**Inclined vibrating screen for crushed stone**

**Who and why**
- Quarries with a mobile or small fixed crusher sell four grades of stone. They need one machine that sorts the crusher's output in a single pass.
- We plan 40 machines a year.

**What it must do**
- Grade 50 to 200 t/h into over 50 mm, 30 to 50 mm, 15 to 30 mm and under 15 mm.
- Accept lumps up to 250 mm, dropped less than 200 mm from a chute 1.3 m wide.
- Start and stop daily without leaving its supports.
- Let quarry fitters change worn screening surfaces with hand tools, without dismantling the frame.
- Reach 20,000 h rated life in the main vibrator bearings.

**Limits**
- Largest shipped piece: 6.3 m long, 2.45 m wide, for a flat-bed lorry.
- Complete machine, with motor: under 7 t.
- Dynamic load on the foundations in steady running: under 15 kN in total.

**Site**
- Outdoors, in rain and abrasive dust.
- One level concrete floor; M24 anchors.
- 400 V, three-phase, 50 Hz, from a 63 A IEC 60309 connector; no more than 35 A running.
- Fixed guards to ISO 14120, a lockable isolator, and an emergency stop wired to the site's 24 V safety relay.

**Cost and making**
- Works cost: no more than €45,000.
- The maker is a heavy steel fabricator. It handles plate up to 6 m long and can't justify press tools at this volume.

---

**Getting four grades into six metres**

Four grades need three cuts. Laid end to end inside 6.3 m, the three apertures get barely 2.1 m each, and the finest cloth comes first, under the 250 mm lumps. I stack three decks instead. Each has the full length, and the coarse cloth shields the fine.

At 200 t/h, 55.6 kg of stone arrives each second. I allow 0.34 m/s of travel on a 20 degree slope. Over 4640 mm of cloth that is 13.6 s and a bed of 760 kg, about 75 mm deep at 1600 kg/m³ across the 1340 mm between hook strips. That is one and a half top apertures, so undersize can work down through it. The walls stand 1500 mm apart, which takes the 1.3 m chute. The apertures are 50, 30 and 15 x 50 mm, in wires of 10, 6 and 4 mm. The slots on the bottom deck resist blinding, but let some flat pieces through.

**Shaking five tonnes**

I aim for a circle 8 mm across at 970 rpm, a six-pole motor's own speed. The acceleration is 0.004 x 101.6² = 41 m/s², or 4.2 g. The sprung part comes out near 4940 kg, so it needs 19.9 kg m of unbalance, which pulls with 19.9 x 101.6² = 205 kN.

One through shaft with a bearing in each wall is the cheap layout. With the decks empty the speed rises to 985 rpm and each bearing carries 106 kN. A 120 x 310 x 72 roller bearing rated at 680 kN then lasts (680/106)^(10/3) million turns, about 8,300 h, which misses the 20,000 h. Two bearings in each wall halve the load to 53 kN and give about 84,000 h each. So each wall gets a short shaft in its own housing, with a weight at both ends, and a bought cardan shaft keeps the two units in step. A unit can be built on a clean bench and withdrawn outward.

The middle of each weight is about 110 mm beyond the middle of its bearing. The shaft bends under 51 kN x 110 mm = 5.6 kN m, or 33 MPa at 120 mm diameter, and the load turns with the shaft, so this stress hardly reverses. The weights are grey iron castings of 260 mm radius, each with three bolted trim plates to adjust the stroke. The housing is ductile iron. Its 420 mm spigot bears in the 9.53 mm wall and a 25.4 mm doubler: 106 kN over 420 x 34.9 mm is 7 MPa, against 26 MPa in the wall alone. Greased labyrinths keep out the dust without rubbing.

**A motor that stands still**

On the box, the 185 kg motor would load its feet with 7.6 kN at every turn and shake its own bearings. I put it on the floor. Belts would add pulleys and a sideways pull. Since the motor already turns at the right speed, eight straps of rubber belting join its hub directly to the exciter. At 148 N m and 96 mm radius each strap pulls 193 N. The hanging weights resist starting with 19.9 x 9.81 = 195 N m, more than the rated torque; the motor's starting torque, about twice rated, lifts them.

**A box that must survive 58,000 cycles an hour**

A box welded in one piece would need stress relief and machining at full size. I weld and relieve each wall and deck frame by itself, face and drill the frames' 17 mm end plates, and join everything with 198 M16 flange bolts and lock nuts. The walls are S235 plate, laser-cut, folded at top and bottom and stiffened by eight ribs each. Their parallelogram is 5.44 m long, within the 6 m of plate we can handle.

Each deck has six S355 cross tubes, 108 x 10 mm. A tube carries about 180 kg of stone, cloth and steel at 5.2 g, or 9.2 kN. Spread over 1466 mm that gives 1.7 kN m and about 25 MPa at the bottom of the stroke. That doesn't yet show endless life: before release I have to work out the full swing of stress, up and down, and set it against the fatigue limit of the welds on the tubes and at their ends. Seventeen square diagonals stop the frames from racking. I estimate the box's first flexing mode at 25 Hz, against 16.2 Hz running.

The cloth is bought with hook strips. Folded rails hook into it and pull it down over rubber-capped bars. Their square-necked bolts can't turn, so a fitter tightens 24 nuts a deck from outside. Panels slide out at the lip. Two to a deck would weigh up to 87 kg each and want a hoist, so there are eight, 577 mm long and 11 to 22 kg. Each rail grips two of them, with its middle bolt at their joint and an end bolt for each. A 12.7 mm wear-steel liner takes the falling lumps and unbolts from the feed tray.

**Soft to the floor, but not in a stop**

Bolted down, the machine would send 205 kN into the concrete. Eight coil springs of 170 N/mm pass 1360 x 4 mm = 5.4 kN. The box then bounces naturally at √(1,360,000/4940)/2π = 2.6 Hz, and every stop coasts through that speed. The springs have only about 34 mm before they go slack.

Dampers would work all day in the dust. I use a rubber block at each corner, pressed with about 2 kN against a bare steel plate. It flexes with the small orbit and slides only in a large swing. Even if all four blocks reached their sliding force of 1.5 kN in running, the floor would see 11.4 kN.

The spring seats clamp on S355 trunnions 132.7 mm in diameter with 14 mm walls. In a stop each corner carries 12.1 kN of weight and, at 28 mm of swing on two springs, another 9.5 kN. At 22 kN and 240 mm from the wall, bending is 5.3 kN m, or 38 MPa. Pedestals 600 and 1934 mm high set the slope on a level floor; a riser lifts the motor's stand to match.

**Guards from sheet**

The cost aim and the ban on press tools settle the guards: laser-cut sheet, rolled and welded. Their cooling slots are 8 mm wide. Plain screws would come away loose, so each of the 18 has a shank thinner than its thread and passes a threaded boss welded on the guard. Undone, its 16 mm of thread draws back into 18 mm of bore and stays there, and the guard slides off. Loops on the bellows keep its bands. The guard on the motor side is split, so it comes off with the motor coupled, and a wrap-around bellows closes the gap between shaking and fixed steel. Inside the box, rubber-lined drums and a split tube shield the exciter from stone. The inlet, breaker and emergency stop come as one bought box on the motor's stand.

**Order of assembly**

Weld the walls and frames. Fit an exciter unit, its inner weight and its drum to each wall. Bolt the frames to the near wall, hang the cardan shaft, add the far wall and tighten. Then fit the tube, outer weights, near guard, liner and back plate, and the cloth from the bottom deck up. Set the stand and motor, then fit the straps, far guard, bellows and hood. Last, stow the supports for the lorry.

**Check against the brief**

- 50 to 200 t/h in four grades: to be tested with stone.
- 250 mm lumps, 200 mm drop: to be tested on the liner and top cloth. The 1.3 m chute fits between the feed box's cheeks, 1466 mm apart.
- Shipped piece: met, 5.68 x 2.21 m with the motor uncoupled, measured over the feed box, the near trunnions and the drive hub on the far side.
- Mass: met, 6.26 t with motor.
- Foundation load: met by calculation, up to 11.4 kN from springs and blocks; I put the coupling straps' share under 2 kN.
- Bearing life: met by calculation, 84,000 h each, if greased weekly.
- Supply: met, a 63 A inlet and 31 A running.
- Anchors: met, 26 mm openings for M24.
- Rain and dust: to be tested.
- Stops: missed until the pedestals have catches. I estimate up to 28 mm of swing against 34 mm, which is still to be tested. This depends on friction, so the blocks need monthly setting and the machine must never be started with them backed off. Each pedestal must also get a rubber-faced catch that stops the box before a spring leaves its guides, whatever the blocks do; its gap and the pull on the anchors have to be worked out.
- Cloth change: met. The nuts need only hand tools, the frame stays whole, and a panel weighs 87/4 = 22 kg at most.
- Guards: missed until the run-down is timed. They are fixed, come off only with a spanner and keep their screws, as ISO 14120 asks. The shields inside the box have plain screws, since they lie over 2 m from its open end, out of reach. None is interlocked, and there is no brake, so fitters must isolate and wait. I have to time the run-down: if it outlasts the unscrewing of any guard, the drive needs a brake. Isolator and emergency stop: met, the breaker's knob takes a padlock and the stop's two contacts are wired to the connector for the site's 24 V relay.
- €45,000: not costed; bought parts, castings, steel and hours must be priced before release. Plate and stock sections, direct drive and rolled guards serve it.

The margin I trust least is 25 Hz over 16.2 Hz. The first box gets a knock test before it runs.

I haven't yet drawn the catches into the model that follows. I won't release it without them, the fatigue check of the cross tubes, the costing, the run-down time and, if that proves too long, the brake.

design.py (build123d, millimetres) builds the pieces and their assembly, and ends with product, the parts list, where each made piece names the folder of its shop programs. Its other words: bodies: what moves as one, the first standing still; joins: how the copies of a body hold; joints: a tree, each at 0 in the pose drawn; after: joints that move first; holds_by: the pair that keeps a setting, or hand, or load; flexible: thin and springy; cables: drawn only; order: each copy with the way it comes from, and how far; show: about six seconds of the product at work; along: threaded on before the wire is fixed; beside: lies by the product; carries: the load of its use; yearly: how many are made in a year; spec: the ratings, loads, sizes and flows of such a product; drives: what moves each axis; tools: tool points with their payload; harnesses: wires and cables with their ends, holds and runs, cut to length. Part 1 of 4:

FILE: design.py
"""Three-deck inclined circular-motion vibrating screen, decks 1500 x 4800.

The box lies level on the floor, feed end at -x, as it leaves the works: a tall pedestal, the springs, their seats
and eight spare panels are stowed on the top deck; the other pedestals, the motor's riser and the coupled motor are on the
floor behind it. On site, pedestals and riser are anchored to one level floor, the seats are clamped on the trunnions,
the box is set on the springs at SLOPE, so that its ribs stand upright, the friction checks are set, and the motor's
stand is levelled on the riser.
"""
import math

from build123d import *


def sin(degrees):
    return math.sin(math.radians(degrees))


def cos(degrees):
    return math.cos(math.radians(degrees))


def tan(degrees):
    return math.tan(math.radians(degrees))


# ---------------------------------------------------------------- sizes: side walls
SLOPE = 20
INNER = 1500  # between the side plates
SIDE_L, SIDE_H, SIDE_T = 4900, 1530, 9.53
FOLD, FOLD_R = 50, 12  # top and bottom flanges: width over the plate, inner radius
OUTER_Y = INNER / 2 + SIDE_T
RIB_W, RIB_T, RIB_SNIPE = 40, 9.53, 13
TRUNNION_AT, TRUNNION_Z, STRIP_W = (425, 4325), 540, 230  # the rib pairs' middles at floor level
RIB_AT = (40, 1685, 3040, 4870, *(at + side * STRIP_W / 2 for at in TRUNNION_AT for side in (-1, 1)))
TRUNNION_D, TRUNNION_OUT, TRUNNION_CAP_T = 133, 335, 7.94  # takes a spring seat
TRUNNION_L = round(TRUNNION_OUT - TRUNNION_CAP_T)
TRUNNION_WALL, TRUNNION_PLAY = 14, 0.3  # turned to fit its seat, with room for the paint
SEAT_AT, PEG_HOLE = 240, 21  # the seat's peg enters the trunnion's underside, this far from the wall
BREATHER_D, BREATHER_AT = 5, 20  # lets the air out of a closed tube in the furnace; from its end
PAD_W, PAD_H, PAD_T = STRIP_W * cos(SLOPE) - RIB_T, 230, 9.53
PAD_BAR_W, PAD_BAR_T = 30, 12
ROOT_T, ROOT_EYE = 25.4, 100  # doubles the wall inside a trunnion and its two ribs
ROOT_EDGE = ((130, 325), (130, 760), (70, 915))  # its half width at each height, from the bottom rail to the middle ledge
LUG_W, LUG_T, LUG_EYE, LUG_R, LUG_RISE = 190, 12.7, 45, 55, 55  # takes a 6.5 t bow shackle
LUG_LAP = 65
LUG_PAD_Z, LUG_PAD_T = 1445, 7.94

# ---------------------------------------------------------------- sizes: decks
# A deck's own frame has its origin on the feed edge, level with its row of tension bolts.
DECK_Z = {"top": 1400, "middle": 990, "bottom": 255}
END_T = 17  # end plates of all cross members, faced and drilled once their frame is welded
SPAN = INNER - 2 * END_T
BEAM_AT, BEAM_Z = (905, 1530, 2140, 2790, 3440, 4090), -135
BEAM_BOLTS = (130, 95)
BEAM_D, BEAM_WALL = 108, 10
BEAM_FLANGE, BEAM_VENT_D = (180, 145, 20), 20  # length, height, corner radius; the hole vents the pipe
BOX_W, BOX_H, BOX_WALL, BOX_R = 60, 120, 6, 12  # hollow section of the end beams
LEDGE_Z, LEDGE_W, LEDGE_H, LEDGE_T, LEDGE_GAP = -52, 50, 40, 6, 3
MESH_FROM, MESH_TO, MESH_PLAY = 210, 4850, 0.5  # the panels lie between the feed end's nose and the stops on the lip
FEED_STOP, LIP_STOP = MESH_FROM - MESH_PLAY, MESH_TO + MESH_PLAY
FEED_BEAM = (FEED_STOP + BOX_W / 2, -130)
LIP_FROM, LIP_TO, LIP_T = 4810, 5040, 7.94
LIP_UNDER = LEDGE_Z - LIP_T
PANEL_STOP = (20, 40, 8)  # keeps a slack panel from walking down the slope; it is lifted over them to come out
LIP_BEAM = (4811, LIP_UNDER - BOX_H / 2)
GUSSET_L, GUSSET_H, GUSSET_TIP = 180, 110, 12
UNDER_LEDGE = LEDGE_Z - LEDGE_T - 1  # where the end plates pass
CHEEK = ((LIP_STOP, 95), (LIP_TO, 95), (LIP_TO, -85), (4945, -140), (4875, -228), (4725, -228), (4725, UNDER_LEDGE), (LIP_STOP, UNDER_LEDGE))
CHEEK_R = 25
CHEEK_BOLTS = ((4750, -110), (4870, -110), (4750, -200), (4870, -170))
FEED_BEAM_BOLTS = ((300, -95), (320, -160))
FEED_END = ((FEED_STOP, UNDER_LEDGE), (350, UNDER_LEDGE), (350, -205))
FEED_FLANGE = ((-57, 180), (-20, 180), (FEED_STOP, 10), *FEED_END, (83, -205))
FEED_FLANGE_BOLTS = ((105, -10), (160, -60), (160, -130), *FEED_BEAM_BOLTS)
FEED_CHEEK = ((-225, 75), (-225, 125), (FEED_STOP, 125), *FEED_END, (40, -205))
FEED_CHEEK_BOLTS = ((85, 65), (165, -45), (165, -140), *FEED_BEAM_BOLTS)
BAYS = tuple(zip((FEED_BEAM[0] + BOX_W / 2, *(at + BEAM_D / 2 for at in BEAM_AT)), (at - BEAM_D / 2 for at in BEAM_AT)))  # from beam to beam
BRACE_W, BRACE_ANGLE, DRUM_BAY = 25, 60, 3  # diagonals hold the box's first flexing mode at 25 Hz; none over the inner drums
BAR_Y, BAR_T, BAR_BOTTOM = (150, 450), 9.53, -100  # camber bars; the inner drums slide off under them
CROWN_BAR_T, CROWN_BAR_GAP = 6.35, 1  # shuts the space between a panel's crown and the lip
CAP_W, CAP_RISE, CAP_SKIRT, CAP_GRIP, CAP_SQUEEZE = 20, 6, 16, 0.3, 1  # rubber capping

# ---------------------------------------------------------------- sizes: screen panels and their rails
PANELS, PANEL_PLAY = 8, 3  # on each deck, so that a fitter can lift one
PANEL_PITCH = (MESH_TO - MESH_FROM) / PANELS
PANEL_AT = tuple(MESH_FROM + (n + 0.5) * PANEL_PITCH for n in range(PANELS))
PANEL_L, HOOK_T, BEND_R = PANEL_PITCH - PANEL_PLAY, 6.35, 8
CROWN = 2  # the cloth's bend over each camber bar, by which its tension holds it down
CLOTH = {"top": (50, 50, 10), "middle": (30, 30, 6), "bottom": (50, 15, 4)}  # length and width of the apertures, wire
CLOTH_Y, CLOTH_LAP = 670, 20  # where the hook strips begin, and how far the wires lap them
TAKE_UP, HOOK_LEG, HOOK_ANGLE = 22, 22, 45  # a panel slides out between the lip's cheeks
HOOK_R = BEND_R + HOOK_T
HOOK_Y, HOOK_Z = INNER / 2 - TAKE_UP - HOOK_R, LEDGE_Z + HOOK_R  # centre of the hook's bend
EDGE_Z = HOOK_Z - HOOK_R / cos(2 * CROWN)
RAIL_L, RAIL_PITCH, RAIL_FIRST, RAILS = 1155, 1160, 790, 4  # each grips two panels, its middle bolt at their joint
RAIL_T, RAIL_OFF, RAIL_SHOULDER, RAIL_HEEL, RAIL_TOE = 6.35, 66, 29, 20, 15  # web from the wall; splay of its legs
RAIL_BOLTS, FEED_RAIL_BOLTS = (-480, 0, 480), (-420, 0, 480)
TENSION_AT = tuple(RAIL_FIRST + n * RAIL_PITCH + x for n in range(RAILS) for x in (RAIL_BOLTS if n else FEED_RAIL_BOLTS))

# ---------------------------------------------------------------- sizes: feed box and back plate
NOSE_Z = -110  # tray and aprons are folded down onto the feed beam, so that no stone falls behind a panel
TRAY_T, TRAY_R, TRAY_Z = 7.94, 10, -8
TRAY = ((FEED_STOP - TRAY_T / 2, NOSE_Z), (FEED_STOP - TRAY_T / 2, TRAY_Z), (-130, TRAY_Z), (-210, 72), (-210, 122))  # middle of the plate
LINER_AT, LINER_L, LINER_W, LINER_T = 45, 320, 1410, 12.7  # lifts out between the cheeks' bolts
LINER_SINK = 26.9  # takes ISO 10642 M12
LINER_BOLTS = tuple((x, y) for x in (-110, 110) for y in (-570, -190, 190, 570))
APRON_SLOPE, APRON_T, APRON_FLANGE, APRON_BOLT = 27, 6.35, 72, 48
APRON_TIP = (FEED_STOP - APRON_T / 2, -14)
BACK_T, BACK_FROM, BACK_TO, BACK_STEP, BACK_GAP = 6.35, 25, 1468, 1262, 2  # along the leaning edge
BACK_BAR_W, BACK_BAR_T, BACK_BAR_BOLT = 90, 10, 65
BACK_RIB_Y, BACK_RIB_L, BACK_RIB_W, BACK_RIB_T = (-480, -160, 160, 480), 1320, 50, 8
BACK_RIB_FROM, BACK_RIB_EYE = 40, 20  # the eye takes a shackle
BACK_BOLT_Y = (-640, -320, 0, 320, 640)
APRON_OFF = (BACK_T + APRON_T / 2) / cos(SLOPE)
APRON_KNEE_Z = (APRON_TIP[1] + (APRON_TIP[0] - APRON_OFF) * tan(APRON_SLOPE)) / (1 - tan(SLOPE) * tan(APRON_SLOPE))
BACK_BAR_TOP = (DECK_Z["top"] + TRAY_Z - TRAY_T / 2 - (BACK_T + BACK_BAR_T) * sin(SLOPE)) / cos(SLOPE)
BACK_BOLT_ROWS = (BACK_BAR_TOP - BACK_BAR_BOLT, *((DECK_Z[deck] + APRON_KNEE_Z) / cos(SLOPE) - APRON_OFF * sin(SLOPE) + APRON_BOLT for deck in ("middle", "bottom")))

# ---------------------------------------------------------------- sizes: exciter
# An exciter unit's own frame has z outward along the shaft, from the middle between its two bearings, and y up.
EXCITER_X, EXCITER_Z = 2100, 600
WALL_AT = 15  # the side plate's outer face
UNIT_Y = OUTER_Y - WALL_AT
BEARING_BORE, BEARING_OD, BEARING_B, BEARING_EDGE, ROLLER_D, ROLLERS = 120, 310, 72, 4, 45, 13  # NJ424
ROLLER_PCD, BEARING_RIB, ROLLER_PLAY, CAGE = 215, 9, 0.2, (20, 62)
HOUSING_FIT, SHAFT_FIT, HUB_PLAY = -0.065, 0.02, 0.03  # P6, since the load runs round the outer ring; m5; g6
COLLAR, COLLAR_D, SHOULDER_D = 8, 150, 284  # half the gap between the inner rings
END_FLOAT = 1  # the housing's shoulder is so much wider than the shaft's collar, and the rollers stand off the inner ribs
BEARING_END, SHOULDER = COLLAR + BEARING_B, COLLAR + END_FLOAT / 2
HOUSING_END, HOUSING_D, SPIGOT_D, SPIGOT_PLAY = 88, 400, 420, 0.1
FLANGE_D, FLANGE_T, FLANGE_PCD, FLANGE_BOLTS = 560, 45, 485, 12
FLANGE_FACE = WALL_AT + FLANGE_T
FLANGE_ROOT_R, SEAT_ROOT_R, SPIGOT_PAST, JACK_AT = 10, 3, 5, 120  # two M16 jacking screws press the unit out of the wall
DOUBLER_D, DOUBLER_T, DOUBLER_BEVEL = 550, 25.4, 5
DOUBLER_AT = WALL_AT - SIDE_T - DOUBLER_T
GREASE_AT, DRAIN_AT, GREASE_LEAN, GREASE_D, GREASE_SEAT = 180, 240, 21, 8, 144  # stepped bores into the gap between the bearings
GREASE_MOUTH = -2  # off the gap's middle, so that the bores clear both the bearing's seat and the spigot's root
PORT_SPOT, PORT_THREAD, PORT_STEP = (16, 10), (10, 10), (9, 80)  # diameter and depth; M10 x 1 for DIN 71412 and DIN 908
COVER_T, COVER_PCD, COVER_SCREWS, COVER_PLAY, COVER_RELIEF = 16, 355, 8, 0.25, 0.3
COVER_REACH = HOUSING_END - SHOULDER - BEARING_B - COVER_RELIEF
SEAL_D, SEAL_DISC_D, SEAL_GAP, SEAL_END_GAP = 150, 230, 0.75, 2
TEETH_R, TOOTH_W, TOOTH_H = (90, 107), 6, 7  # labyrinth
GREASE_GROOVE, GREASE_GROOVES_AT = (3.15, 2.5), (5, 11)  # width and depth, in the cover's bore
BLOCK_FROM, BLOCK_TO, BLOCK_R, BLOCK_ARC, BLOCK_HUB_D, BLOCK_BORE = 118, 175, 260, 130, 180, 100
BLOCK_T, SEAL_L, SEAL_DISC_AT = BLOCK_TO - BLOCK_FROM, BLOCK_FROM - BEARING_END, HOUSING_END + COVER_T + SEAL_END_GAP - BEARING_END
BLOCK_BOSS_D, BLOCK_BOSS_H, BLOCK_LIP_R, BLOCK_LIP_H, BLOCK_CORNER_R = 160, 4, 240, 22, 15
TRIM_T, TRIM_R, TRIM_ARC, TRIM_PLATES, TRIM_PCD, TRIM_PITCH = 6.35, (160, BLOCK_LIP_R - 0.5), 110, 3, 400, 36
CLAMP_GAP, STUB_D, STUB_TO = 2, 60, 250
LAND_TO, PLAIN_TO = BLOCK_FROM - CLAMP_GAP, BLOCK_TO - CLAMP_GAP  # each step of the shaft stops short of what is clamped on it
CENTRE_D, TAPPED_CENTRE_D = 12, 20  # mouths of the 60 degree centres
BLOCK_KEY, STUB_KEY, MOTOR_KEY = (28, 16, 50, 10, 6.4), (18, 11, 63, 7, 4.4), (14, 9, 100, 5.5, 3.8)  # DIN 6885: b, h, l, t1, t2
BLOCK_KEY_AT, STUB_KEY_AT = 144.5, 212
END_PLATE_D, END_PLATE_T, END_PLATE_PCD = 130, 18, 60
HUB_D, HUB_COLLAR_D, HUB_COLLAR_T, HUB_RECESS_D, HUB_ROOT_R = 104, 130, 12, 80, 5
HUB_BORE_L = STUB_TO + CLAMP_GAP - BLOCK_TO
RETAINER_D, RETAINER_T = 78, 18
LINK_FLANGE_D, LINK_PCD, LINK_SCREWS, LINK_PILOT_D, LINK_PILOT_H, LINK_RECESS = 150, 130, 8, 90, 2.3, 3  # DIN 150 cardan flange
LINK_HUB_L, LINK_HUB_D, LINK_FLANGE_T = 110, 156, 18
LINK_L, LINK_PLATE_T, LINK_JOINT, LINK_TUBE_D = 2 * (UNIT_Y - BLOCK_TO - LINK_HUB_L), 12, 75, 70
YOKE_AT, YOKE_D, YOKE_T, YOKE_GAP, YOKE_EAR = 55, 100, 16, 56, 44  # from the cross's middle
CROSS_D, CROSS_L, CROSS_HUB, LINK_HOLE = 27, 92, 36, 12.5
SLEEVE_AT, SLEEVE_D, SLEEVE_L = 80, 84, 200  # over the slip spline

# ---------------------------------------------------------------- sizes: guards
GUARD_OUT, GUARD_T, GUARD_PLAY, GUARD_EYE = 205, 3.04, 1, 160
VENT_D, VENT_R, VENT_TURN = 8, (187, 221, 255), 10  # too small for a finger
GUARD_DRAIN, GUARD_DRAIN_AT = (9, 40), -95  # depth and width of the notch that lets spent grease out
GUARD_SLOT, GUARD_SLOTS, GUARD_SLOT_PITCH, GUARD_SLOT_Z = (110, 8), 13, 5, 125  # the weight fans cooling air out through the rim
NEAR_SLOTS_AT, FAR_SLOTS_AT = 230, 180
WINDOW_D, WINDOW_T = 200, 6  # behind the near guard's eye, on elastic glue
WINDOW_SLOTS, WINDOW_SLOT_R, WINDOW_SLOT_W, WINDOW_SLOT_ARC = 4, 76, 6.35, 70  # where the air enters
GUARD_SCREWS, GUARD_SCREW_AT, GUARD_PORT_D = 6, 18, 30
GUARD_SCREW, SCREW_BOSS = (45, 16, 8), (20, 20, 5)  # length, thread and shank; diameter, height and depth of thread
GUARD_D, GUARD_L = FLANGE_D + GUARD_PLAY + 2 * GUARD_T, GUARD_OUT - GUARD_T
SPOUT_D, SPOUT_L = 450, 25  # on the far guard and on the coupling's hood; each takes a cuff of the bellows
GUARD_SEAM_L, GUARD_SEAM_BOLTS, TAPPED_BAR_T = 150, (-45, 45), 12
DRUM_T, DRUM_TO, DRUM_END_T, DRUM_EYE, DRUM_DRAIN_D = 6.35, 215, 12.7, 170, 10  # inner drums
DRUM_SCREW, DRUM_SCREW_AT = 10, 15  # far enough from the side plate for a ring spanner
DRUM_SET, DRUM_SLOT = 2, 13  # each drum stands off its wall, and slides on its screws to meet the tube
DRUM_D, DRUM_L = DOUBLER_D + GUARD_PLAY + 2 * DRUM_T, DRUM_TO + WALL_AT - SIDE_T - DRUM_SET
HATCH, HATCH_COVER, HATCH_T = ((157, 243), 116), ((152, 274), 130), 4.76  # radii and arc; passes the inner weight's trim plates
HATCH_PCD, HATCH_SCREWS, HATCH_PITCH = 518, 4, 40
LINING_T = 6  # rubber, bonded on tube and drums where the stone falls
TUBE_ID, TUBE_T, TUBE_FLANGE_D, TUBE_FLANGE_T, TUBE_PCD, TUBE_SCREWS = 210, 6.35, 300, 9.53, 262, 6
TUBE_L = 2 * (UNIT_Y - DRUM_TO - DRUM_END_T - TUBE_FLANGE_T)
SEAM_W, SEAM_T, SEAM_BOLTS = 45, 8, (-400, 0, 400)
SEAM_AT = TUBE_ID / 2 + TUBE_T + SEAM_W / 2

# ---------------------------------------------------------------- sizes: coupling, motor and stand
DRIVE_HUB_L, DISC_D, DISC_T, DISC_GAP, MOTOR_HUB_D, SET_SCREW_AT = 195, 230, 16, 38, 90, 40
STRAPS, STRAP_W, STRAP_T, STRAP_FROM, STRAP_BOW = 8, 60, 10, 78, 120
CLAMP_R, CLAMP_W, CLAMP_T, CLAMP_PITCH = 96, 34, 6.35, 30
SPACER_D, SPACER_WALL, SPACER_L = 16, 2.5, 9  # the screws clamp through these, and squeeze the strap by 10%
COUPLING_AT = BLOCK_TO + DRIVE_HUB_L + DISC_GAP / 2
MOTOR_H, MOTOR_FEET, MOTOR_C, MOTOR_K, MOTOR_FOOT_T = 180, 279, 121, 14.5, 22  # IEC 180L feet
MOTOR_SHAFT_D, MOTOR_SHAFT_L, MOTOR_D, MOTOR_L = 48, 110, 355, 630
MOTOR_TOP, MOTOR_BOX, MOTOR_BOX_AT, MOTOR_ENTRY, COWL_L = 280, 165, 152, 224, 142
ROTOR_D, ROTOR_L, ROTOR_AT = 205, 200, -MOTOR_C - MOTOR_FEET / 2
STATOR_D, STATOR_FROM, FINS, FIN_T = 312, -50, 36, 6
SHIELD = ((340, -92, 42), (326, STATOR_FROM, 32), (142, -18, 17))  # rim, end shield and bearing cap: diameter, start, length
FOOT_L, FOOT_SOLE, FOOT_WEB = 322, (252, 68, MOTOR_FOOT_T), (212, 28, 90)  # spacing, width, height
MOTOR_LUG, MOTOR_EYE_AT, MOTOR_EYE = (54, 14), 208, 30  # width and thickness
COWL_BORE, COWL_R, GRILLE_T, GRILLE_R, GRILLE_SLOT, GRILLE_SPOKE = 334, 18, 3, (128, 107, 86, 65, 44), 10, 14
FAN_D, FAN_HUB_D, FAN_W, FAN_T, FAN_BLADES, SHAFT_TAIL = 256, 72, 56, 3, 7, 595
LID_T, LID_R, LID_SCREW_IN, LID_SCREW_HEAD, CASE_WALL = 8, 10, 9, (8, 3.5), 10  # of terminal box and breaker box
BOX_ROOT, BOX_FLOOR, BOARD_W, BOARD_H, EARTH_BOSS_D = 130, 182, 30, 20, 18  # inside the terminal box
STUD_D, STUD_L, STUD_X, STUD_PITCH, EARTH_STUD = 6, 16, -48, 36, (-5, -58)
MOTOR_Y = UNIT_Y + COUPLING_AT + DISC_GAP / 2 + MOTOR_SHAFT_L  # the shaft's shoulder
CHANNEL_W, CHANNEL_H, CHANNEL_T = 180, 70, 9  # legs of stand and pedestals
BASE_T, ANCHOR_HOLE, ANCHOR_SLOT, ANCHOR_EDGE = 19.05, 26, 50, 40  # for M24 bolts
MOTOR_PAD = (60, 340, 48)  # raises the motor, so that the straps clear the stand when the box swings
STAND_DROP = MOTOR_H + MOTOR_PAD[2]
STAND_Y, STAND_H = MOTOR_Y - ROTOR_AT, EXCITER_Z - STAND_DROP
STAND_BASE, STAND_W, STAND_FRONT, STAND_BACK, STAND_LEG_X, STAND_WEB_T = (560, 460), 460, 420, 185, 200, 9.53
STAND_GUSSET, STAND_GUSSET_X = (90, 200, 15), 187  # reach, height, tip
BOND_X, BOND_Y, LUG_RING_T = (146, 205), (80, -25), 1  # earth screws on the motor's foot and the stand
HOOD_L, HOOD_T, HOOD_LEG, HOOD_SCREWS = 166, 3.04, STAND_DROP + BASE_T + 10, (33, 133)
HOOD_SLOT, HOOD_SLOTS, HOOD_SLOT_PITCH = (110, 8), 21, 7.5  # too narrow for a finger
HOOD_EYE, HOOD_GAP = 266, 2  # the motor's end shield shuts the eye
HOOD_Y = STAND_Y - STAND_FRONT + HOOD_GAP
SILL_W, SILL_H, SILL_T = HOOD_EYE + 40, 125, 4.76
FRONT_R, FRONT_T = 250, 6.35  # the hood's fixed front, more than a hand's breadth from the far guard
BELLOWS_L = HOOD_Y - HOOD_GAP - FRONT_T - OUTER_Y - GUARD_OUT
BELLOWS_T, BELLOWS_CUFF, BELLOWS_GRIP = 3, 28, 0.6
PLEATS, PLEAT_H, PLEAT_R = 2, 45, 4
BAND_W, BAND_T, BAND_LOCK, BAND_SCREW = 12, 0.8, (12, 24, 15), (7, 8)  # DIN 3017: the worm's housing; flats and height of its head
LOCK_WASHER = (11, 2.3, 0.7)  # DIN 6798 A 6.4: diameter, width, thickness
MOTOR_EARTH = Vector(BOND_X[0], MOTOR_FOOT_T - MOTOR_H, MOTOR_Y - STAND_Y - BOND_Y[0])
INLET_BOX, INLET_Z, INLET_HOLES, INLET_FOOT = (160, 260, 130), STAND_H / 2, (130, 285), 6  # holds the motor's breaker
TERMINALS_AT, TERMINAL_PITCH = 20, 20  # on the breaker's load side
KNOB_AT, KNOB_D, KNOB_H, KNOB_STEM, KNOB_TURN = (-38, -50), 50, 30, 12, 90
STOP_AT, STOP_D, STOP_H, STOP_STEM, STOP_TRAVEL = (38, -50), 40, 14, 22, 5
STOP_COLLAR, STEM_PLAY = (60, 2, 30, 14), 0.2  # diameter and height of its plate and its barrel
SHROUD_AT, SHROUD_D, SHROUD_WALL, SHROUD_L = (-20, 75), 70, 4, 67  # IEC 60309, 63 A
PIN_D, EARTH_PIN_D, PIN_L, PIN_PCD = 8, 10, 55, 36
GLAND_THREAD, GLAND_D, GLAND_H, GLAND_HEX, GLAND_NUT_AT = 40, 50, 46, (53, 11), 16  # M40 x 1.5
CABLE_D, JACKET_IN = 23, 22  # H07RN-F 4G10
CONTROL_AT, CONTROL_THREAD, CONTROL_HEX, CONTROL_PITCH = (85, 100), 16, (19, 5), 6  # the connector in the box's side; pitch of its terminals
CONTROL_NOSE, CONTROL_PINS = (12, 1, 15), (1, 5, 13)  # IEC 61076-2-101, M12: diameter, wall and height; diameter, circle and height

# ---------------------------------------------------------------- sizes: suspension
SPRING_WIRE, SPRING_D, SPRING_FREE, SPRING_COILS, SPRING_PITCH = 20, 160, 200, 3.5, 200  # 170 N/mm each
SPRING_L, SPRING_SET = SPRING_FREE - 1.5, 164  # under the spare panels, and under the empty box
GUIDE_D, GUIDE_WALL, GUIDE_L = 114, 6, 40  # locates a spring's end
SEAT_PLATE = (400, 230, 12.7)
SADDLE_L, SADDLE_H, SADDLE_T, SADDLE_Y, SADDLE_SCREWS, SADDLE_NIP = 250, 76, 31.75, 55, 204, 2
SADDLE_CAP_R, SADDLE_EAR, SADDLE_SPOT = 84, 35, (30, 2)
PEG_D, PEG_L = 20, 36  # sets the seat level and keeps it from walking along the trunnion
HEAD_PLATE = (400, 190, 15.88)
SHORT_BASE, SHORT_H = (500, 300), 600  # the sloping box's lowest corner clears the floor by more than 80
TALL_BASE, TALL_H = (650, 300), SHORT_H + round((TRUNNION_AT[1] - TRUNNION_AT[0]) * sin(SLOPE))
SHORT_RISE, TALL_RISE = (height - BASE_T - HEAD_PLATE[2] for height in (SHORT_H, TALL_H))
LEG_X, LEG_LEAN = 185, 2  # the legs' backs under the head plate
RUNG, RUNGS = (390, 8, 60), 3
WEB_T = 6.35  # from leg to leg: it takes the springs' shear along the screen
# A friction check under each head presses a rubber block toward the box (-y), on a plate that hangs from the seat. The block flexes with
# the orbit, and slides only as the box passes its springs' resonance: by estimate, still to be tested, it holds that swing under 30, where the springs have 34 to go slack and 53 to close.
BARREL_W, BARREL_L = 120, (HEAD_PLATE[1] - WEB_T) / 2  # square hollow section, walled like the end beams
CHECK_W, CHECK_L, THRUST_T = 100, 120, 9.53  # rubber of 60 Shore A, and the plate on its back
CHECK_SCREW, CHECK_SCREW_L, CHECK_BOSS_D, CHECK_BOSS_L = 20, 80, 60, 25  # set three turns past touching, which gives 2 kN
FRICTION_Y, FRICTION_T, FRICTION_W, FRICTION_Z = 140, 12.7, (300, 180), (20, -330)  # its face from the springs; width and height of its top and bottom edge
LOW_TRUNNION_Z = SHORT_H + SPRING_SET + SEAT_PLATE[2] + SADDLE_H + SADDLE_NIP  # over the floor, once the box is on its springs
RUNNING_Z = LOW_TRUNNION_Z + (TRUNNION_AT[1] - TRUNNION_Z * tan(SLOPE) - EXCITER_X) * sin(SLOPE) + (EXCITER_Z - TRUNNION_Z) * cos(SLOPE)  # the exciter's axis then
LEVELLING_L, LEVELLING_GAP = 150, 55  # the stand sits between collar nuts on four M24 screws, which move it 19 up or down
RISER_H = round(RUNNING_Z - EXCITER_Z - LEVELLING_GAP, -1)
RISER_W, RISER_T, RISER_DRAIN_D = 380, 6.35, 20
TALL_STOWED, SPARES_X = (-264, -275), 2500
SPRINGS_STOWED, SEATS_STOWED, CHECK_STOWED = (-550, -150, 350, 750), (1200, 830, 470, 60), (4050, 30)
SPARES_STOWED = (-350, 550)  # two stacks of panels, each on four springs
SHORT_STOWED, RISER_STOWED = (3500, 4050), 2900

# ---------------------------------------------------------------- sizes: fasteners and edges
EDGE, LEAD, DRAFT, PLATE_R = 1, 2, 1.5, 10  # chamfers on turned edges and on lead-ins; draft of castings; corners of cut plates
PITCH = {6: 1, 8: 1.25, 10: 1.5, 12: 1.75, 16: 2, 20: 2.5, 24: 3}
CLEAR = {6: 6.6, 8: 9, 10: 11, 12: 13.5, 16: 17.5, 20: 22}
TAP_DEPTH = {8: 16, 10: 24, 12: 26, 16: 40}  # of blind threads
HEX_HEAD = {6: (10, 4), 8: (13, 5.3), 10: (16, 6.4), 12: (18, 7.5), 16: (24, 10), 20: (30, 12.5), 24: (36, 15)}  # ISO 4017
WEDGE_WASHER = {10: (10.7, 16.6, 2.5), 12: (13, 19.5, 2.5), 16: (17, 25.4, 3.4), 20: (21.4, 30.7, 3.4)}  # DIN 25201-4 pairs: bore, diameter, thickness
FOOT_WASHER = (13, 24, 2.5)  # ISO 7089
LEVELLING_NUT = (36, 45, 6)  # DIN 6331 M24: height, diameter and thickness of the collar
CHECK_NUT_H = 18  # ISO 4032 M20
NUT_FLANGE = {12: 26, 16: 34.5}  # DIN 6927
BEAM_BOLT_L, BEAM_BOLT_HEAD = 50, (24, 15.2, 34.5, 2.4)  # EN 1665 M16: flats, height, flange and its rim
TENSION_BOLT_L, TENSION_THREAD, TENSION_HEAD, NECK, NECK_HOLE = 100, 38, (38, 8.5), (16, 12), 16.5  # DIN 603 M16; a plain socket passes over its end

UP = (Align.CENTER, Align.CENTER, Align.MIN)
DOWN = (Align.CENTER, Align.CENTER, Align.MAX)


# ---------------------------------------------------------------- shared features
def leaning(at, z):
    """The x at height z of a line that leans like the ribs and meets the floor at x = at."""
    return at - z * tan(SLOPE)


def underside(y):
    """Height of a panel's underside at y, in its deck's frame."""
    return EDGE_Z + (HOOK_Y - max(abs(y), BAR_Y[1])) * tan(2 * CROWN) + (BAR_Y[1] - min(max(abs(y), BAR_Y[0]), BAR_Y[1])) * tan(CROWN)


def fall(y):
    """The angle at which a panel falls toward +y there."""
    return math.copysign(CROWN * sum(abs(y) > bar for bar in BAR_Y), y)


def corners(length, height, x=0, y=0):
    return [(x + i * length / 2, y + j * height / 2) for i in (-1, 1) for j in (-1, 1)]


def frame_bolts(deck):
    """Where a deck's frame is bolted to each side plate."""
    feed = FEED_CHEEK_BOLTS if deck == "top" else FEED_FLANGE_BOLTS
    return [*feed, *(hole for at in BEAM_AT for hole in corners(*BEAM_BOLTS, at, BEAM_Z)), *CHEEK_BOLTS]


def circle_of(pcd, count, z=0, start=0, pitch=None):
    return [Rot(0, 0, start + n * (pitch or 360 / count)) * Pos(pcd / 2, 0, z) for n in range(count)]


def rim_of(d, count, z, start=0):
    """Places round a rim, each with its z pointing outward."""
    return [place * Rot(0, 90, 0) for place in circle_of(d, count, z, start)]


def arc_of(pcd, count, z, middle, pitch):
    return circle_of(pcd, count, z, middle - pitch * (count - 1) / 2, pitch)


def anchors(base):
    return corners(*(size - 2 * ANCHOR_EDGE for size in base))


def peg_hole():
    """It also lets the air out of the trunnion in the furnace."""
    return rim_of(TRUNNION_D, 1, SEAT_AT, -90)[0]


def beam_breather():
    return Pos(-BOX_W / 2, SPAN / 2 - BREATHER_AT) * Rot(0, -90, 0)


def back_rib_eye():
    return Pos(-BACK_RIB_W / 2, BACK_RIB_T / 2, BACK_RIB_L - BACK_RIB_W / 2) * Rot(-90, 0, 0)


def flange_bolts(z=0):
    return circle_of(FLANGE_PCD, FLANGE_BOLTS, z, 180 / FLANGE_BOLTS)


def jacking_holes():
    return circle_of(FLANGE_PCD, 2, FLANGE_FACE, JACK_AT)


def guard_screws(d, wall=0):
    return rim_of(d, GUARD_SCREWS, wall + GUARD_SCREW_AT, 180 / GUARD_SCREWS)


def half_guard_screws():
    return [place for place in guard_screws(GUARD_D) if place.position.X < -SEAM_W]


def guard_ports():
    """Where the grease gun and the plug's key pass the guard."""
    return [rim_of(GUARD_D, 1, GREASE_MOUTH + (FLANGE_D - SHOULDER_D) / 2 * tan(GREASE_LEAN) - WALL_AT, angle)[0] for angle in (GREASE_AT, DRAIN_AT)]


def guard_slots(middle):
    return [place * Rot(0, 90, 0) for place in arc_of(GUARD_D, GUARD_SLOTS, GUARD_SLOT_Z, middle, GUARD_SLOT_PITCH)]


def hatch_screws(z):
    return arc_of(HATCH_PCD, HATCH_SCREWS, z, -90, HATCH_PITCH)


def control_port():
    """In the side of the breaker's box."""
    return Pos(-INLET_BOX[0] / 2, *CONTROL_AT) * Rot(0, -90, 0)


def drum_screws():
    return rim_of(DRUM_D, GUARD_SCREWS, DRUM_SCREW_AT - DRUM_SET)


def doubler_threads():
    return rim_of(DOUBLER_D, GUARD_SCREWS, DOUBLER_T - DRUM_SCREW_AT)


def drum_drain():
    return rim_of(DRUM_D, 1, DRUM_L / 2, -90)


def end_plate_screws(z):
    return circle_of(END_PLATE_PCD, 3, z, -90)


def link_screws(z):
    return circle_of(LINK_PCD, LINK_SCREWS, z, 180 / LINK_SCREWS)


def over_motor_key(radius):
    return rim_of(2 * radius, 1, SET_SCREW_AT, 90)[0]


def saddle_screws(z):
    return circle_of(SADDLE_SCREWS, 2, z)


def inlet_screws():
    """On the back of the stand's leg."""
    return [Pos(x, 0, z) * Rot(90, 0, 0) for x, z in corners(*INLET_HOLES, 0, INLET_Z - BASE_T)]


def hood_screws():
    """In the edges of the stand's top."""
    return [Pos(side * STAND_W / 2, HOOD_Y - STAND_Y + y, -BASE_T / 2) * Rot(0, side * 90, 0) for side in (-1, 1) for y in HOOD_SCREWS]


def hood_slots():
    return [place * Rot(0, 90, 0) for place in arc_of(STAND_W, HOOD_SLOTS, HOOD_L / 2, 90, HOOD_SLOT_PITCH)]


def cover_screws(z):
    return circle_of(COVER_PCD, COVER_SCREWS, z, 180 / COVER_SCREWS)


def trim_screws(z=0):
    return arc_of(TRIM_PCD, 3, z, -90, TRIM_PITCH)


def strap_screws(z):
    return [place * Pos(0, side * CLAMP_PITCH / 2) for place in circle_of(2 * CLAMP_R, STRAPS, z) for side in (-1, 1)]


def grease_port(angle):
    """The seat of a nipple or plug on the housing's rim, z pointing out of its bore."""
    return Rot(0, 0, angle) * Pos(SHOULDER_D / 2, 0, GREASE_MOUTH) * Rot(0, 90 - GREASE_LEAN, 0) * Pos(0, 0, GREASE_SEAT)


def drill(places, d, depth):
    with Locations(*places):
        Cylinder(d / 2, depth, align=DOWN, mode=Mode.SUBTRACT)


def tap_drill(d):
    """Diameter and depth of the hole for a blind thread."""
    return round(d - PITCH[d], 1), TAP_DEPTH[d] + 3 * PITCH[d]


def tap_blind(places, d):
    drill(places, d, TAP_DEPTH[d])
    drill(places, *tap_drill(d))


def centre(places, d):
    with Locations(*places):
        Cone(0, d / 2, d / 2 / tan(30), align=DOWN, mode=Mode.SUBTRACT)


def corners_at(section, *points):
    return [section.vertices().sort_by_distance(Vector(point))[0] for point in points]


def bent_section(path, t, r):
    """The section of a plate t thick, bent at the corners of its middle line with inner radius r."""
    points = [Vector(p) for p in path]
    ways = [(b - a).normalized() for a, b in zip(points, points[1:])]
    left, right, bends = [], [], []
    for point, before, after in zip(points, ways[:1] + ways, ways + ways[-1:]):
        across = Vector(0, 0, 1).cross(before + after) * (t / 2 / (1 + before.dot(after)))
        left.append(point + across)
        right.append(point - across)
        if before != after:
            inner, outer = (left, right) if before.cross(after).Z > 0 else (right, left)
            bends += [(inner[-1], r), (outer[-1], r + t)]
    with BuildSketch() as section:
        Polygon(*right, *left[::-1], align=None)
        for corner, radius in sorted(bends, key=lambda bend: bend[1]):
            fillet(section.vertices().sort_by_distance(corner)[0], radius)
    return section.sketch


def channel_section():
    """A leg's channel: its back on the x axis, its flanges toward +y."""
    with BuildSketch() as section:
        Rectangle(CHANNEL_W, CHANNEL_H, align=(Align.CENTER, Align.MIN))
        with Locations((0, CHANNEL_T)):
            Rectangle(CHANNEL_W - 2 * CHANNEL_T, CHANNEL_H, align=(Align.CENTER, Align.MIN), mode=Mode.SUBTRACT)
    return section.sketch


def hollow_section(width, height):
    with BuildSketch() as section:
        RectangleRounded(width, height, BOX_R)
        RectangleRounded(width - 2 * BOX_WALL, height - 2 * BOX_WALL, BOX_R - BOX_WALL, mode=Mode.SUBTRACT)
    return section.sketch


def sector(radius, arc):
    """A sector that hangs toward -y."""
    with BuildSketch() as fan:
        with BuildLine():
            rim = CenterArc((0, 0), radius, -90 - arc / 2, arc)
            Polyline(rim @ 1, (0, 0), rim @ 0)
        make_face()
    return fan.sketch


def ring_sector(radii, arc):
    with BuildSketch() as plate:
        add(sector(radii[1], arc))
        Circle(radii[0], mode=Mode.SUBTRACT)
        fillet(plate.vertices(), PLATE_R)
    return plate.sketch


def keyed_bore(d, key):
    """A hub's bore with its keyway toward +y."""
    with BuildSketch() as bore:
        Circle(d / 2)
        Rectangle(key[0], d / 2 + key[4], align=(Align.CENTER, Align.MIN))
    return bore.sketch


def tube(d, wall, length):
    with BuildPart() as part:
        with BuildSketch():
            Circle(d / 2)
            Circle(d / 2 - wall, mode=Mode.SUBTRACT)
        extrude(amount=length)
    return part.part


def end_plate(outline, bolts, rounded=None):
    """An end plate of a cross member, in its deck's x and z, about y = 0."""
    with BuildPart() as part:
        with BuildSketch(Plane.XZ) as plate:
            Polygon(*outline[::-1], align=None)
            if rounded:
                fillet(plate.vertices().sort_by_distance(Vector(rounded))[0], CHEEK_R)
            with Locations(*bolts):
                Circle(CLEAR[16] / 2, mode=Mode.SUBTRACT)
        extrude(amount=END_T / 2, both=True)
    return part.part


def base_plate(size, hole=ANCHOR_HOLE):
    with BuildPart() as part:
        with BuildSketch():
            RectangleRounded(*size, PLATE_R)
            with Locations(*anchors(size)):
                Circle(hole / 2, mode=Mode.SUBTRACT)
        extrude(amount=BASE_T)
    return part.part


def seam_bar(length, bolts, hole=CLEAR[12], thickness=SEAM_T):
    with BuildPart() as part:
        with BuildSketch(Plane.YZ):
            Rectangle(SEAM_W, length)
            with Locations(*[(0, z) for z in bolts]):
                Circle(hole / 2, mode=Mode.SUBTRACT)
        extrude(amount=thickness)
    return part.part


# ---------------------------------------------------------------- side walls
def side_path():
    """The middle of a side plate from the edge of its bottom flange to that of its top one."""
    middle = SIDE_T / 2
    return [(-FOLD, middle), (-middle, middle), (-middle, SIDE_H - middle), (-FOLD, SIDE_H - middle)]


def side_outline(bottom=0, top=SIDE_H):
    """A parallelogram whose ends run square across the folds."""
    knee = FOLD_R + SIDE_T
    low, high = leaning(0, knee), leaning(0, SIDE_H - knee)
    edge = [(high, top), (high, SIDE_H - knee), (low, knee), (low, bottom)]
    return [*edge, *[(x + SIDE_L, z) for x, z in edge[::-1]]]


def side_holes():
    """For the frame bolts and the tension bolts, deck by deck."""
    return [(leaning(x, level), level + z) for deck, level in DECK_Z.items() for x, z in sorted(frame_bolts(deck) + [(at, 0) for at in TENSION_AT])]


def make_near_side_plate():
    """Inner face on y = 0, flanges toward -y."""
    with BuildPart() as part:
        extrude(Plane.YZ * bent_section(side_path(), SIDE_T, FOLD_R), amount=SIDE_L, both=True)
        with BuildSketch(Plane.XZ):
            Polygon(*side_outline(), align=None)
        extrude(amount=2 * FOLD, both=True, mode=Mode.INTERSECT)
        with BuildSketch(Plane.XZ):
            with Locations(*side_holes()):
                Circle(CLEAR[16] / 2)
            with Locations((EXCITER_X, EXCITER_Z)):
                Circle(SPIGOT_D / 2)
                with Locations(*flange_bolts()):
                    Circle(CLEAR[20] / 2)
        extrude(amount=SIDE_T, mode=Mode.SUBTRACT)
    return part.part


def make_far_side_plate():
    near = make_near_side_plate()
    with BuildPart() as part:
        mirror(near, about=Plane.XZ)
    return part.part


def make_rib():
    """Its length along x, its welded edge on y = 0; the snipes clear the folds."""
    half = (SIDE_H / 2 - SIDE_T - RIB_T / 2 * sin(SLOPE)) / cos(SLOPE)
    with BuildPart() as part:
        with BuildSketch() as strip:
            Rectangle(2 * half, RIB_W, align=(Align.CENTER, Align.MIN))
            chamfer(strip.vertices().group_by(Axis.Y)[0], RIB_SNIPE)
        extrude(amount=RIB_T / 2, both=True)
    return part.part


def make_trunnion():
    with BuildPart() as part:
        add(tube(TRUNNION_D - TRUNNION_PLAY, TRUNNION_WALL, TRUNNION_L))
        drill([peg_hole()], PEG_HOLE, 2 * TRUNNION_WALL)
    return part.part


def make_trunnion_cap():
    with BuildPart() as part:
        Cylinder((TRUNNION_D - TRUNNION_PLAY) / 2, TRUNNION_CAP_T, align=UP)
    return part.part


def make_trunnion_pad():
    with BuildPart() as part:
        with BuildSketch():
            Rectangle(PAD_W, PAD_H)
            Circle(TRUNNION_D / 2, mode=Mode.SUBTRACT)
        extrude(amount=PAD_T)
    return part.part


def make_pad_bar():
    with BuildPart() as part:
        Box(PAD_W, PAD_BAR_T, PAD_BAR_W, align=UP)
    return part.part


def make_trunnion_doubler():
    """About the trunnion's axis. It is welded all round, and in its eye, opposite the trunnion's own weld."""
    edge = [(half, z - TRUNNION_Z) for half, z in ROOT_EDGE]
    with BuildPart() as part:
        with BuildSketch() as plate:
            Polygon(*[(leaning(half, z), z) for half, z in edge], *[(leaning(-half, z), z) for half, z in edge[::-1]], align=None)
            fillet(plate.vertices(), PLATE_R)
            Circle(ROOT_EYE / 2, mode=Mode.SUBTRACT)
        extrude(amount=ROOT_T / 2, both=True)
    return part.part


def make_lifting_lug():
    """The origin is on the side plate's top edge, under the eye."""
    lean = math.degrees(math.acos(LUG_R / math.hypot(LUG_W / 2, LUG_RISE)) - math.atan2(LUG_RISE, LUG_W / 2))
    x, y = LUG_R * cos(lean), LUG_RISE + LUG_R * sin(lean)
    with BuildPart() as part:
        with BuildSketch():
            with BuildLine():
                Polyline((-x, y), (-LUG_W / 2, 0), (-LUG_W / 2, -LUG_LAP), (LUG_W / 2, -LUG_LAP), (LUG_W / 2, 0), (x, y))
                ThreePointArc((x, y), (0, LUG_RISE + LUG_R), (-x, y))
            make_face()
            with Locations((0, LUG_RISE)):
                Circle(LUG_EYE / 2, mode=Mode.SUBTRACT)
        extrude(amount=LUG_T / 2, both=True)
    return part.part


def make_lug_pad():
    """Doubles the side plate behind a lug, between two ribs."""
    half, height = PAD_W / 2 / cos(SLOPE), SIDE_H - FOLD_R - SIDE_T - LUG_PAD_Z
    with BuildPart() as part:
        with BuildSketch():
            Polygon((-half, 0), (half, 0), (leaning(half, height), height), (leaning(-half, height), height), align=None)
        extrude(amount=LUG_PAD_T / 2, both=True)
    return part.part


def make_ledge():
    with BuildPart() as part:
        with BuildSketch(Plane.YZ):
            Rectangle(LEDGE_W, LEDGE_T, align=Align.MIN)
            Rectangle(LEDGE_T, LEDGE_H, align=Align.MIN)
        extrude(amount=(LIP_FROM - MESH_FROM) / 2 - LEDGE_GAP, both=True)
    return part.part


def make_doubler():
    with BuildPart() as part:
        with BuildSketch():
            Circle(DOUBLER_D / 2)
            Circle(SPIGOT_D / 2, mode=Mode.SUBTRACT)
            with Locations(*flange_bolts()):  # tapped M20, so that the housing is bolted from outside alone
                Circle(20 / 2, mode=Mode.SUBTRACT)
        extrude(amount=DOUBLER_T)
        chamfer(part.faces().sort_by(Axis.Z)[-1].outer_wire().edges(), DOUBLER_BEVEL)  # the weld is dressed flush for the inner drum
        tap_blind(doubler_threads(), DRUM_SCREW)
    return part.part


# ---------------------------------------------------------------- deck frames
def make_cross_beam():
    return tube(BEAM_D, BEAM_WALL, SPAN)


def make_beam_flange():
    with BuildPart() as part:
        with BuildSketch(Plane.XZ):
            RectangleRounded(*BEAM_FLANGE)
            Circle(BEAM_VENT_D / 2, mode=Mode.SUBTRACT)
            with Locations(*corners(*BEAM_BOLTS)):
                Circle(CLEAR[16] / 2, mode=Mode.SUBTRACT)
        extrude(amount=END_T / 2, both=True)
    return part.part


def make_end_beam():
    with BuildPart() as part:
        extrude(Plane.XZ * hollow_section(BOX_W, BOX_H), amount=SPAN / 2, both=True)
        drill([beam_breather()], BREATHER_D, BOX_WALL)
    return part.part


def camber_bar(y):
    with BuildPart() as part:
        with BuildSketch(Plane.XZ):
            with Locations((MESH_FROM, BAR_BOTTOM)):
                Rectangle(LIP_FROM - CROWN_BAR_T - MESH_FROM, underside(y) - CAP_RISE - BAR_BOTTOM, align=Align.MIN)
            with Locations(*[(at, BEAM_Z) for at in BEAM_AT]):
                Circle(BEAM_D / 2, mode=Mode.SUBTRACT)
            with Locations(FEED_BEAM, LIP_BEAM):
                Rectangle(BOX_W + 2 * MESH_PLAY, BOX_H, mode=Mode.SUBTRACT)
        extrude(amount=BAR_T / 2, both=True)
    return part.part


def make_inner_camber_bar():
    return camber_bar(BAR_Y[0])


def make_outer_camber_bar():
    return camber_bar(BAR_Y[1])


def brace_length(bay):
    return (BAYS[bay][1] - BAYS[bay][0]) / cos(BRACE_ANGLE)


def brace(bay):
    """Square bar along x, mitred to meet the flanks of two beams."""
    half, mitre = brace_length(bay) / 2, BRACE_W / 2 * tan(BRACE_ANGLE)
    with BuildPart() as part:
        with BuildSketch():
            Polygon((-half - mitre, -BRACE_W / 2), (half - mitre, -BRACE_W / 2), (half + mitre, BRACE_W / 2), (mitre - half, BRACE_W / 2), align=None)
        extrude(amount=BRACE_W / 2, both=True)
    return part.part


def make_first_brace():
    return brace(0)


def make_second_brace():
    return brace(1)


def make_third_brace():
    return brace(2)


def make_deck_brace():
    return brace(3)


def make_crown_bar():
    """Stands on the lip's beam between the ledges, so that no undersize slips onto the lip."""
    end = INNER / 2 - LEDGE_W - CROWN_BAR_GAP
    half = [(end, LIP_UNDER), *[(y, underside(y) - CROWN_BAR_GAP) for y in (end, *BAR_Y[::-1])]]
    with BuildPart() as part:
        with BuildSketch(Plane.YZ):
            Polygon(*half, *[(-y, z) for y, z in half[::-1]], align=None)
        extrude(amount=-CROWN_BAR_T)
    return part.part


def make_bar_capping():
    """Extruded rubber channel, before the panel squeezes it; the bar's top edge is z = 0."""
    middle = CAP_RISE + CAP_SQUEEZE - CAP_W / 2
    with BuildPart() as part:
        with BuildSketch(Plane.YZ):
            with Locations((0, middle)):
                Circle(CAP_W / 2)
                Rectangle(CAP_W, CAP_SKIRT + middle, align=(Align.CENTER, Align.MAX))
            Rectangle(BAR_T - CAP_GRIP, CAP_SKIRT, align=(Align.CENTER, Align.MAX), mode=Mode.SUBTRACT)
        extrude(amount=LIP_BEAM[0] - BOX_W / 2 - MESH_FROM - 5)
    return part.part


def make_cheek():
    return end_plate(CHEEK, CHEEK_BOLTS, rounded=CHEEK[1])


def make_lip():
    with BuildPart() as part:
        Box(LIP_TO - LIP_FROM, SPAN, LIP_T, align=(Align.MIN, Align.CENTER, Align.MIN))
    return part.part


def make_panel_stop():
    with BuildPart() as part:
        Box(*PANEL_STOP, align=(Align.MIN, Align.CENTER, Align.MIN))
    return part.part


def make_lip_gusset():
    with BuildPart() as part:
        with BuildSketch(Plane.XZ):
            Polygon((0, 0), (0, -GUSSET_H), (GUSSET_L, -GUSSET_TIP), (GUSSET_L, 0), align=None)
        extrude(amount=LIP_T / 2, both=True)
    return part.part

# ---------------------------------------------------------------- feed end
def make_feed_flange():
    return end_plate(FEED_FLANGE, FEED_FLANGE_BOLTS)


def make_feed_box_cheek():
    return end_plate(FEED_CHEEK, FEED_CHEEK_BOLTS, rounded=FEED_CHEEK[1])


def apron_path():
    """The middle of an apron's plate: edge of its nose, tip, knee, top of its flange."""
    knee = (leaning(APRON_OFF, APRON_KNEE_Z), APRON_KNEE_Z)
    return [(APRON_TIP[0], NOSE_Z), APRON_TIP, knee, (knee[0] - APRON_FLANGE * sin(SLOPE), knee[1] + APRON_FLANGE * cos(SLOPE))]


def make_apron():
    """Sheds what falls along the back plate onto a lower deck."""
    knee = apron_path()[2]
    flange = Pos(knee[0], 0, knee[1]) * Rot(0, 90 - SLOPE, 0)
    with BuildPart() as part:
        extrude(Plane.XZ * bent_section(apron_path(), APRON_T, BEND_R), amount=SPAN / 2, both=True)
        drill([flange * Pos(-APRON_BOLT, y, APRON_T) for y in BACK_BOLT_Y], CLEAR[12], 2 * APRON_T)
    return part.part


def make_feed_tray():
    with BuildPart() as part:
        extrude(Plane.XZ * bent_section(TRAY, TRAY_T, TRAY_R), amount=SPAN / 2, both=True)
        drill([(LINER_AT + x, y, TRAY_Z + TRAY_T / 2) for x, y in LINER_BOLTS], CLEAR[12], TRAY_T)
    return part.part


def make_feed_liner():
    with BuildPart() as part:
        Box(LINER_L, LINER_W, LINER_T, align=UP)
        with Locations(*[(x, y, LINER_T) for x, y in LINER_BOLTS]):
            CounterSinkHole(CLEAR[12] / 2, LINER_SINK / 2, counter_sink_angle=90)
    return part.part


def make_back_bar():
    """In the back plate's frame: x through the plate into the box, z up the leaning edge."""
    with BuildPart() as part:
        with BuildSketch(Plane.YZ):
            Rectangle(SPAN, BACK_BAR_W, align=(Align.CENTER, Align.MAX))
            with Locations(*[(y, -BACK_BAR_BOLT) for y in BACK_BOLT_Y]):
                Circle(CLEAR[12] / 2, mode=Mode.SUBTRACT)
        extrude(amount=BACK_BAR_T)
    return part.part


def make_back_plate():
    with BuildPart() as part:
        with BuildSketch(Plane.YZ):
            with Locations((0, BACK_FROM)):
                Rectangle(INNER - 2 * BACK_GAP, BACK_STEP - BACK_FROM, align=(Align.CENTER, Align.MIN))
                Rectangle(SPAN - 2 * BACK_GAP, BACK_TO - BACK_FROM, align=(Align.CENTER, Align.MIN))
            with Locations(*[(y, z) for y in BACK_BOLT_Y for z in BACK_BOLT_ROWS]):
                Circle(CLEAR[12] / 2, mode=Mode.SUBTRACT)
        extrude(amount=BACK_T)
    return part.part


def make_back_rib():
    with BuildPart() as part:
        Box(BACK_RIB_W, BACK_RIB_T, BACK_RIB_L, align=(Align.MAX, Align.CENTER, Align.MIN))
        drill([back_rib_eye()], BACK_RIB_EYE, BACK_RIB_T)
    return part.part


# ---------------------------------------------------------------- screen panels and tension rails
def hook_tip(r):
    """The end of a hook's leg, on the layer that is bent to radius r."""
    return (HOOK_Y + r * sin(HOOK_ANGLE) - HOOK_LEG * cos(HOOK_ANGLE), HOOK_Z + r * cos(HOOK_ANGLE) + HOOK_LEG * sin(HOOK_ANGLE))


def hook_path():
    """The middle of a hook strip, from the cloth to its tip."""
    middle, opening = BEND_R + HOOK_T / 2, HOOK_ANGLE - 2 * CROWN
    reach, way = middle / sin(opening / 2), 2 * CROWN + opening / 2
    return [(CLOTH_Y, underside(CLOTH_Y) + HOOK_T / 2 / cos(2 * CROWN)), (HOOK_Y + reach * cos(way), HOOK_Z - reach * sin(way)), hook_tip(middle)]


def wire_section(wire):
    """Lies on the x axis."""
    with BuildSketch() as section:
        RegularPolygon(wire / 2, 8, major_radius=False, rotation=180 / 8, align=(Align.CENTER, Align.MIN))
    return section.sketch


def cross_wire(wire):
    half = [(y, underside(y)) for y in (*BAR_Y, CLOTH_Y + CLOTH_LAP)]
    path = [(-y, z) for y, z in half[::-1]] + half
    with BuildPart() as part:
        with BuildLine(Plane.YZ):
            Polyline(*path)
        with BuildSketch(Pos(0, *path[0]) * Rot(90 + 2 * CROWN, 0, 0)):
            add(wire_section(wire))
        sweep(transition=Transition.RIGHT)
    return part.part


def panel(deck):
    """Wire cloth between two hook strips."""
    length, width, wire = CLOTH[deck]
    rows = int(CLOTH_Y / (width + wire))
    with BuildPart() as part:
        extrude(Plane.YZ * bent_section(hook_path(), HOOK_T, BEND_R), amount=PANEL_L / 2, both=True)
        mirror(about=Plane.XZ)
        across = cross_wire(wire)
        with GridLocations(length + wire, 0, int((PANEL_L - wire) / (length + wire)) + 1, 1):
            add(across)
        along = wire_section(wire)
        with BuildSketch(Plane.YZ.offset(-PANEL_L / 2)):
            with Locations(*[Pos(y, underside(y)) * Rot(0, 0, -fall(y)) * Pos(0, wire) for y in (n * (width + wire) for n in range(-rows, rows + 1))]):
                add(along)
        extrude(amount=PANEL_L)
    return part.part


def make_top_panel():
    return panel("top")


def make_middle_panel():
    return panel("middle")


def make_bottom_panel():
    return panel("bottom")
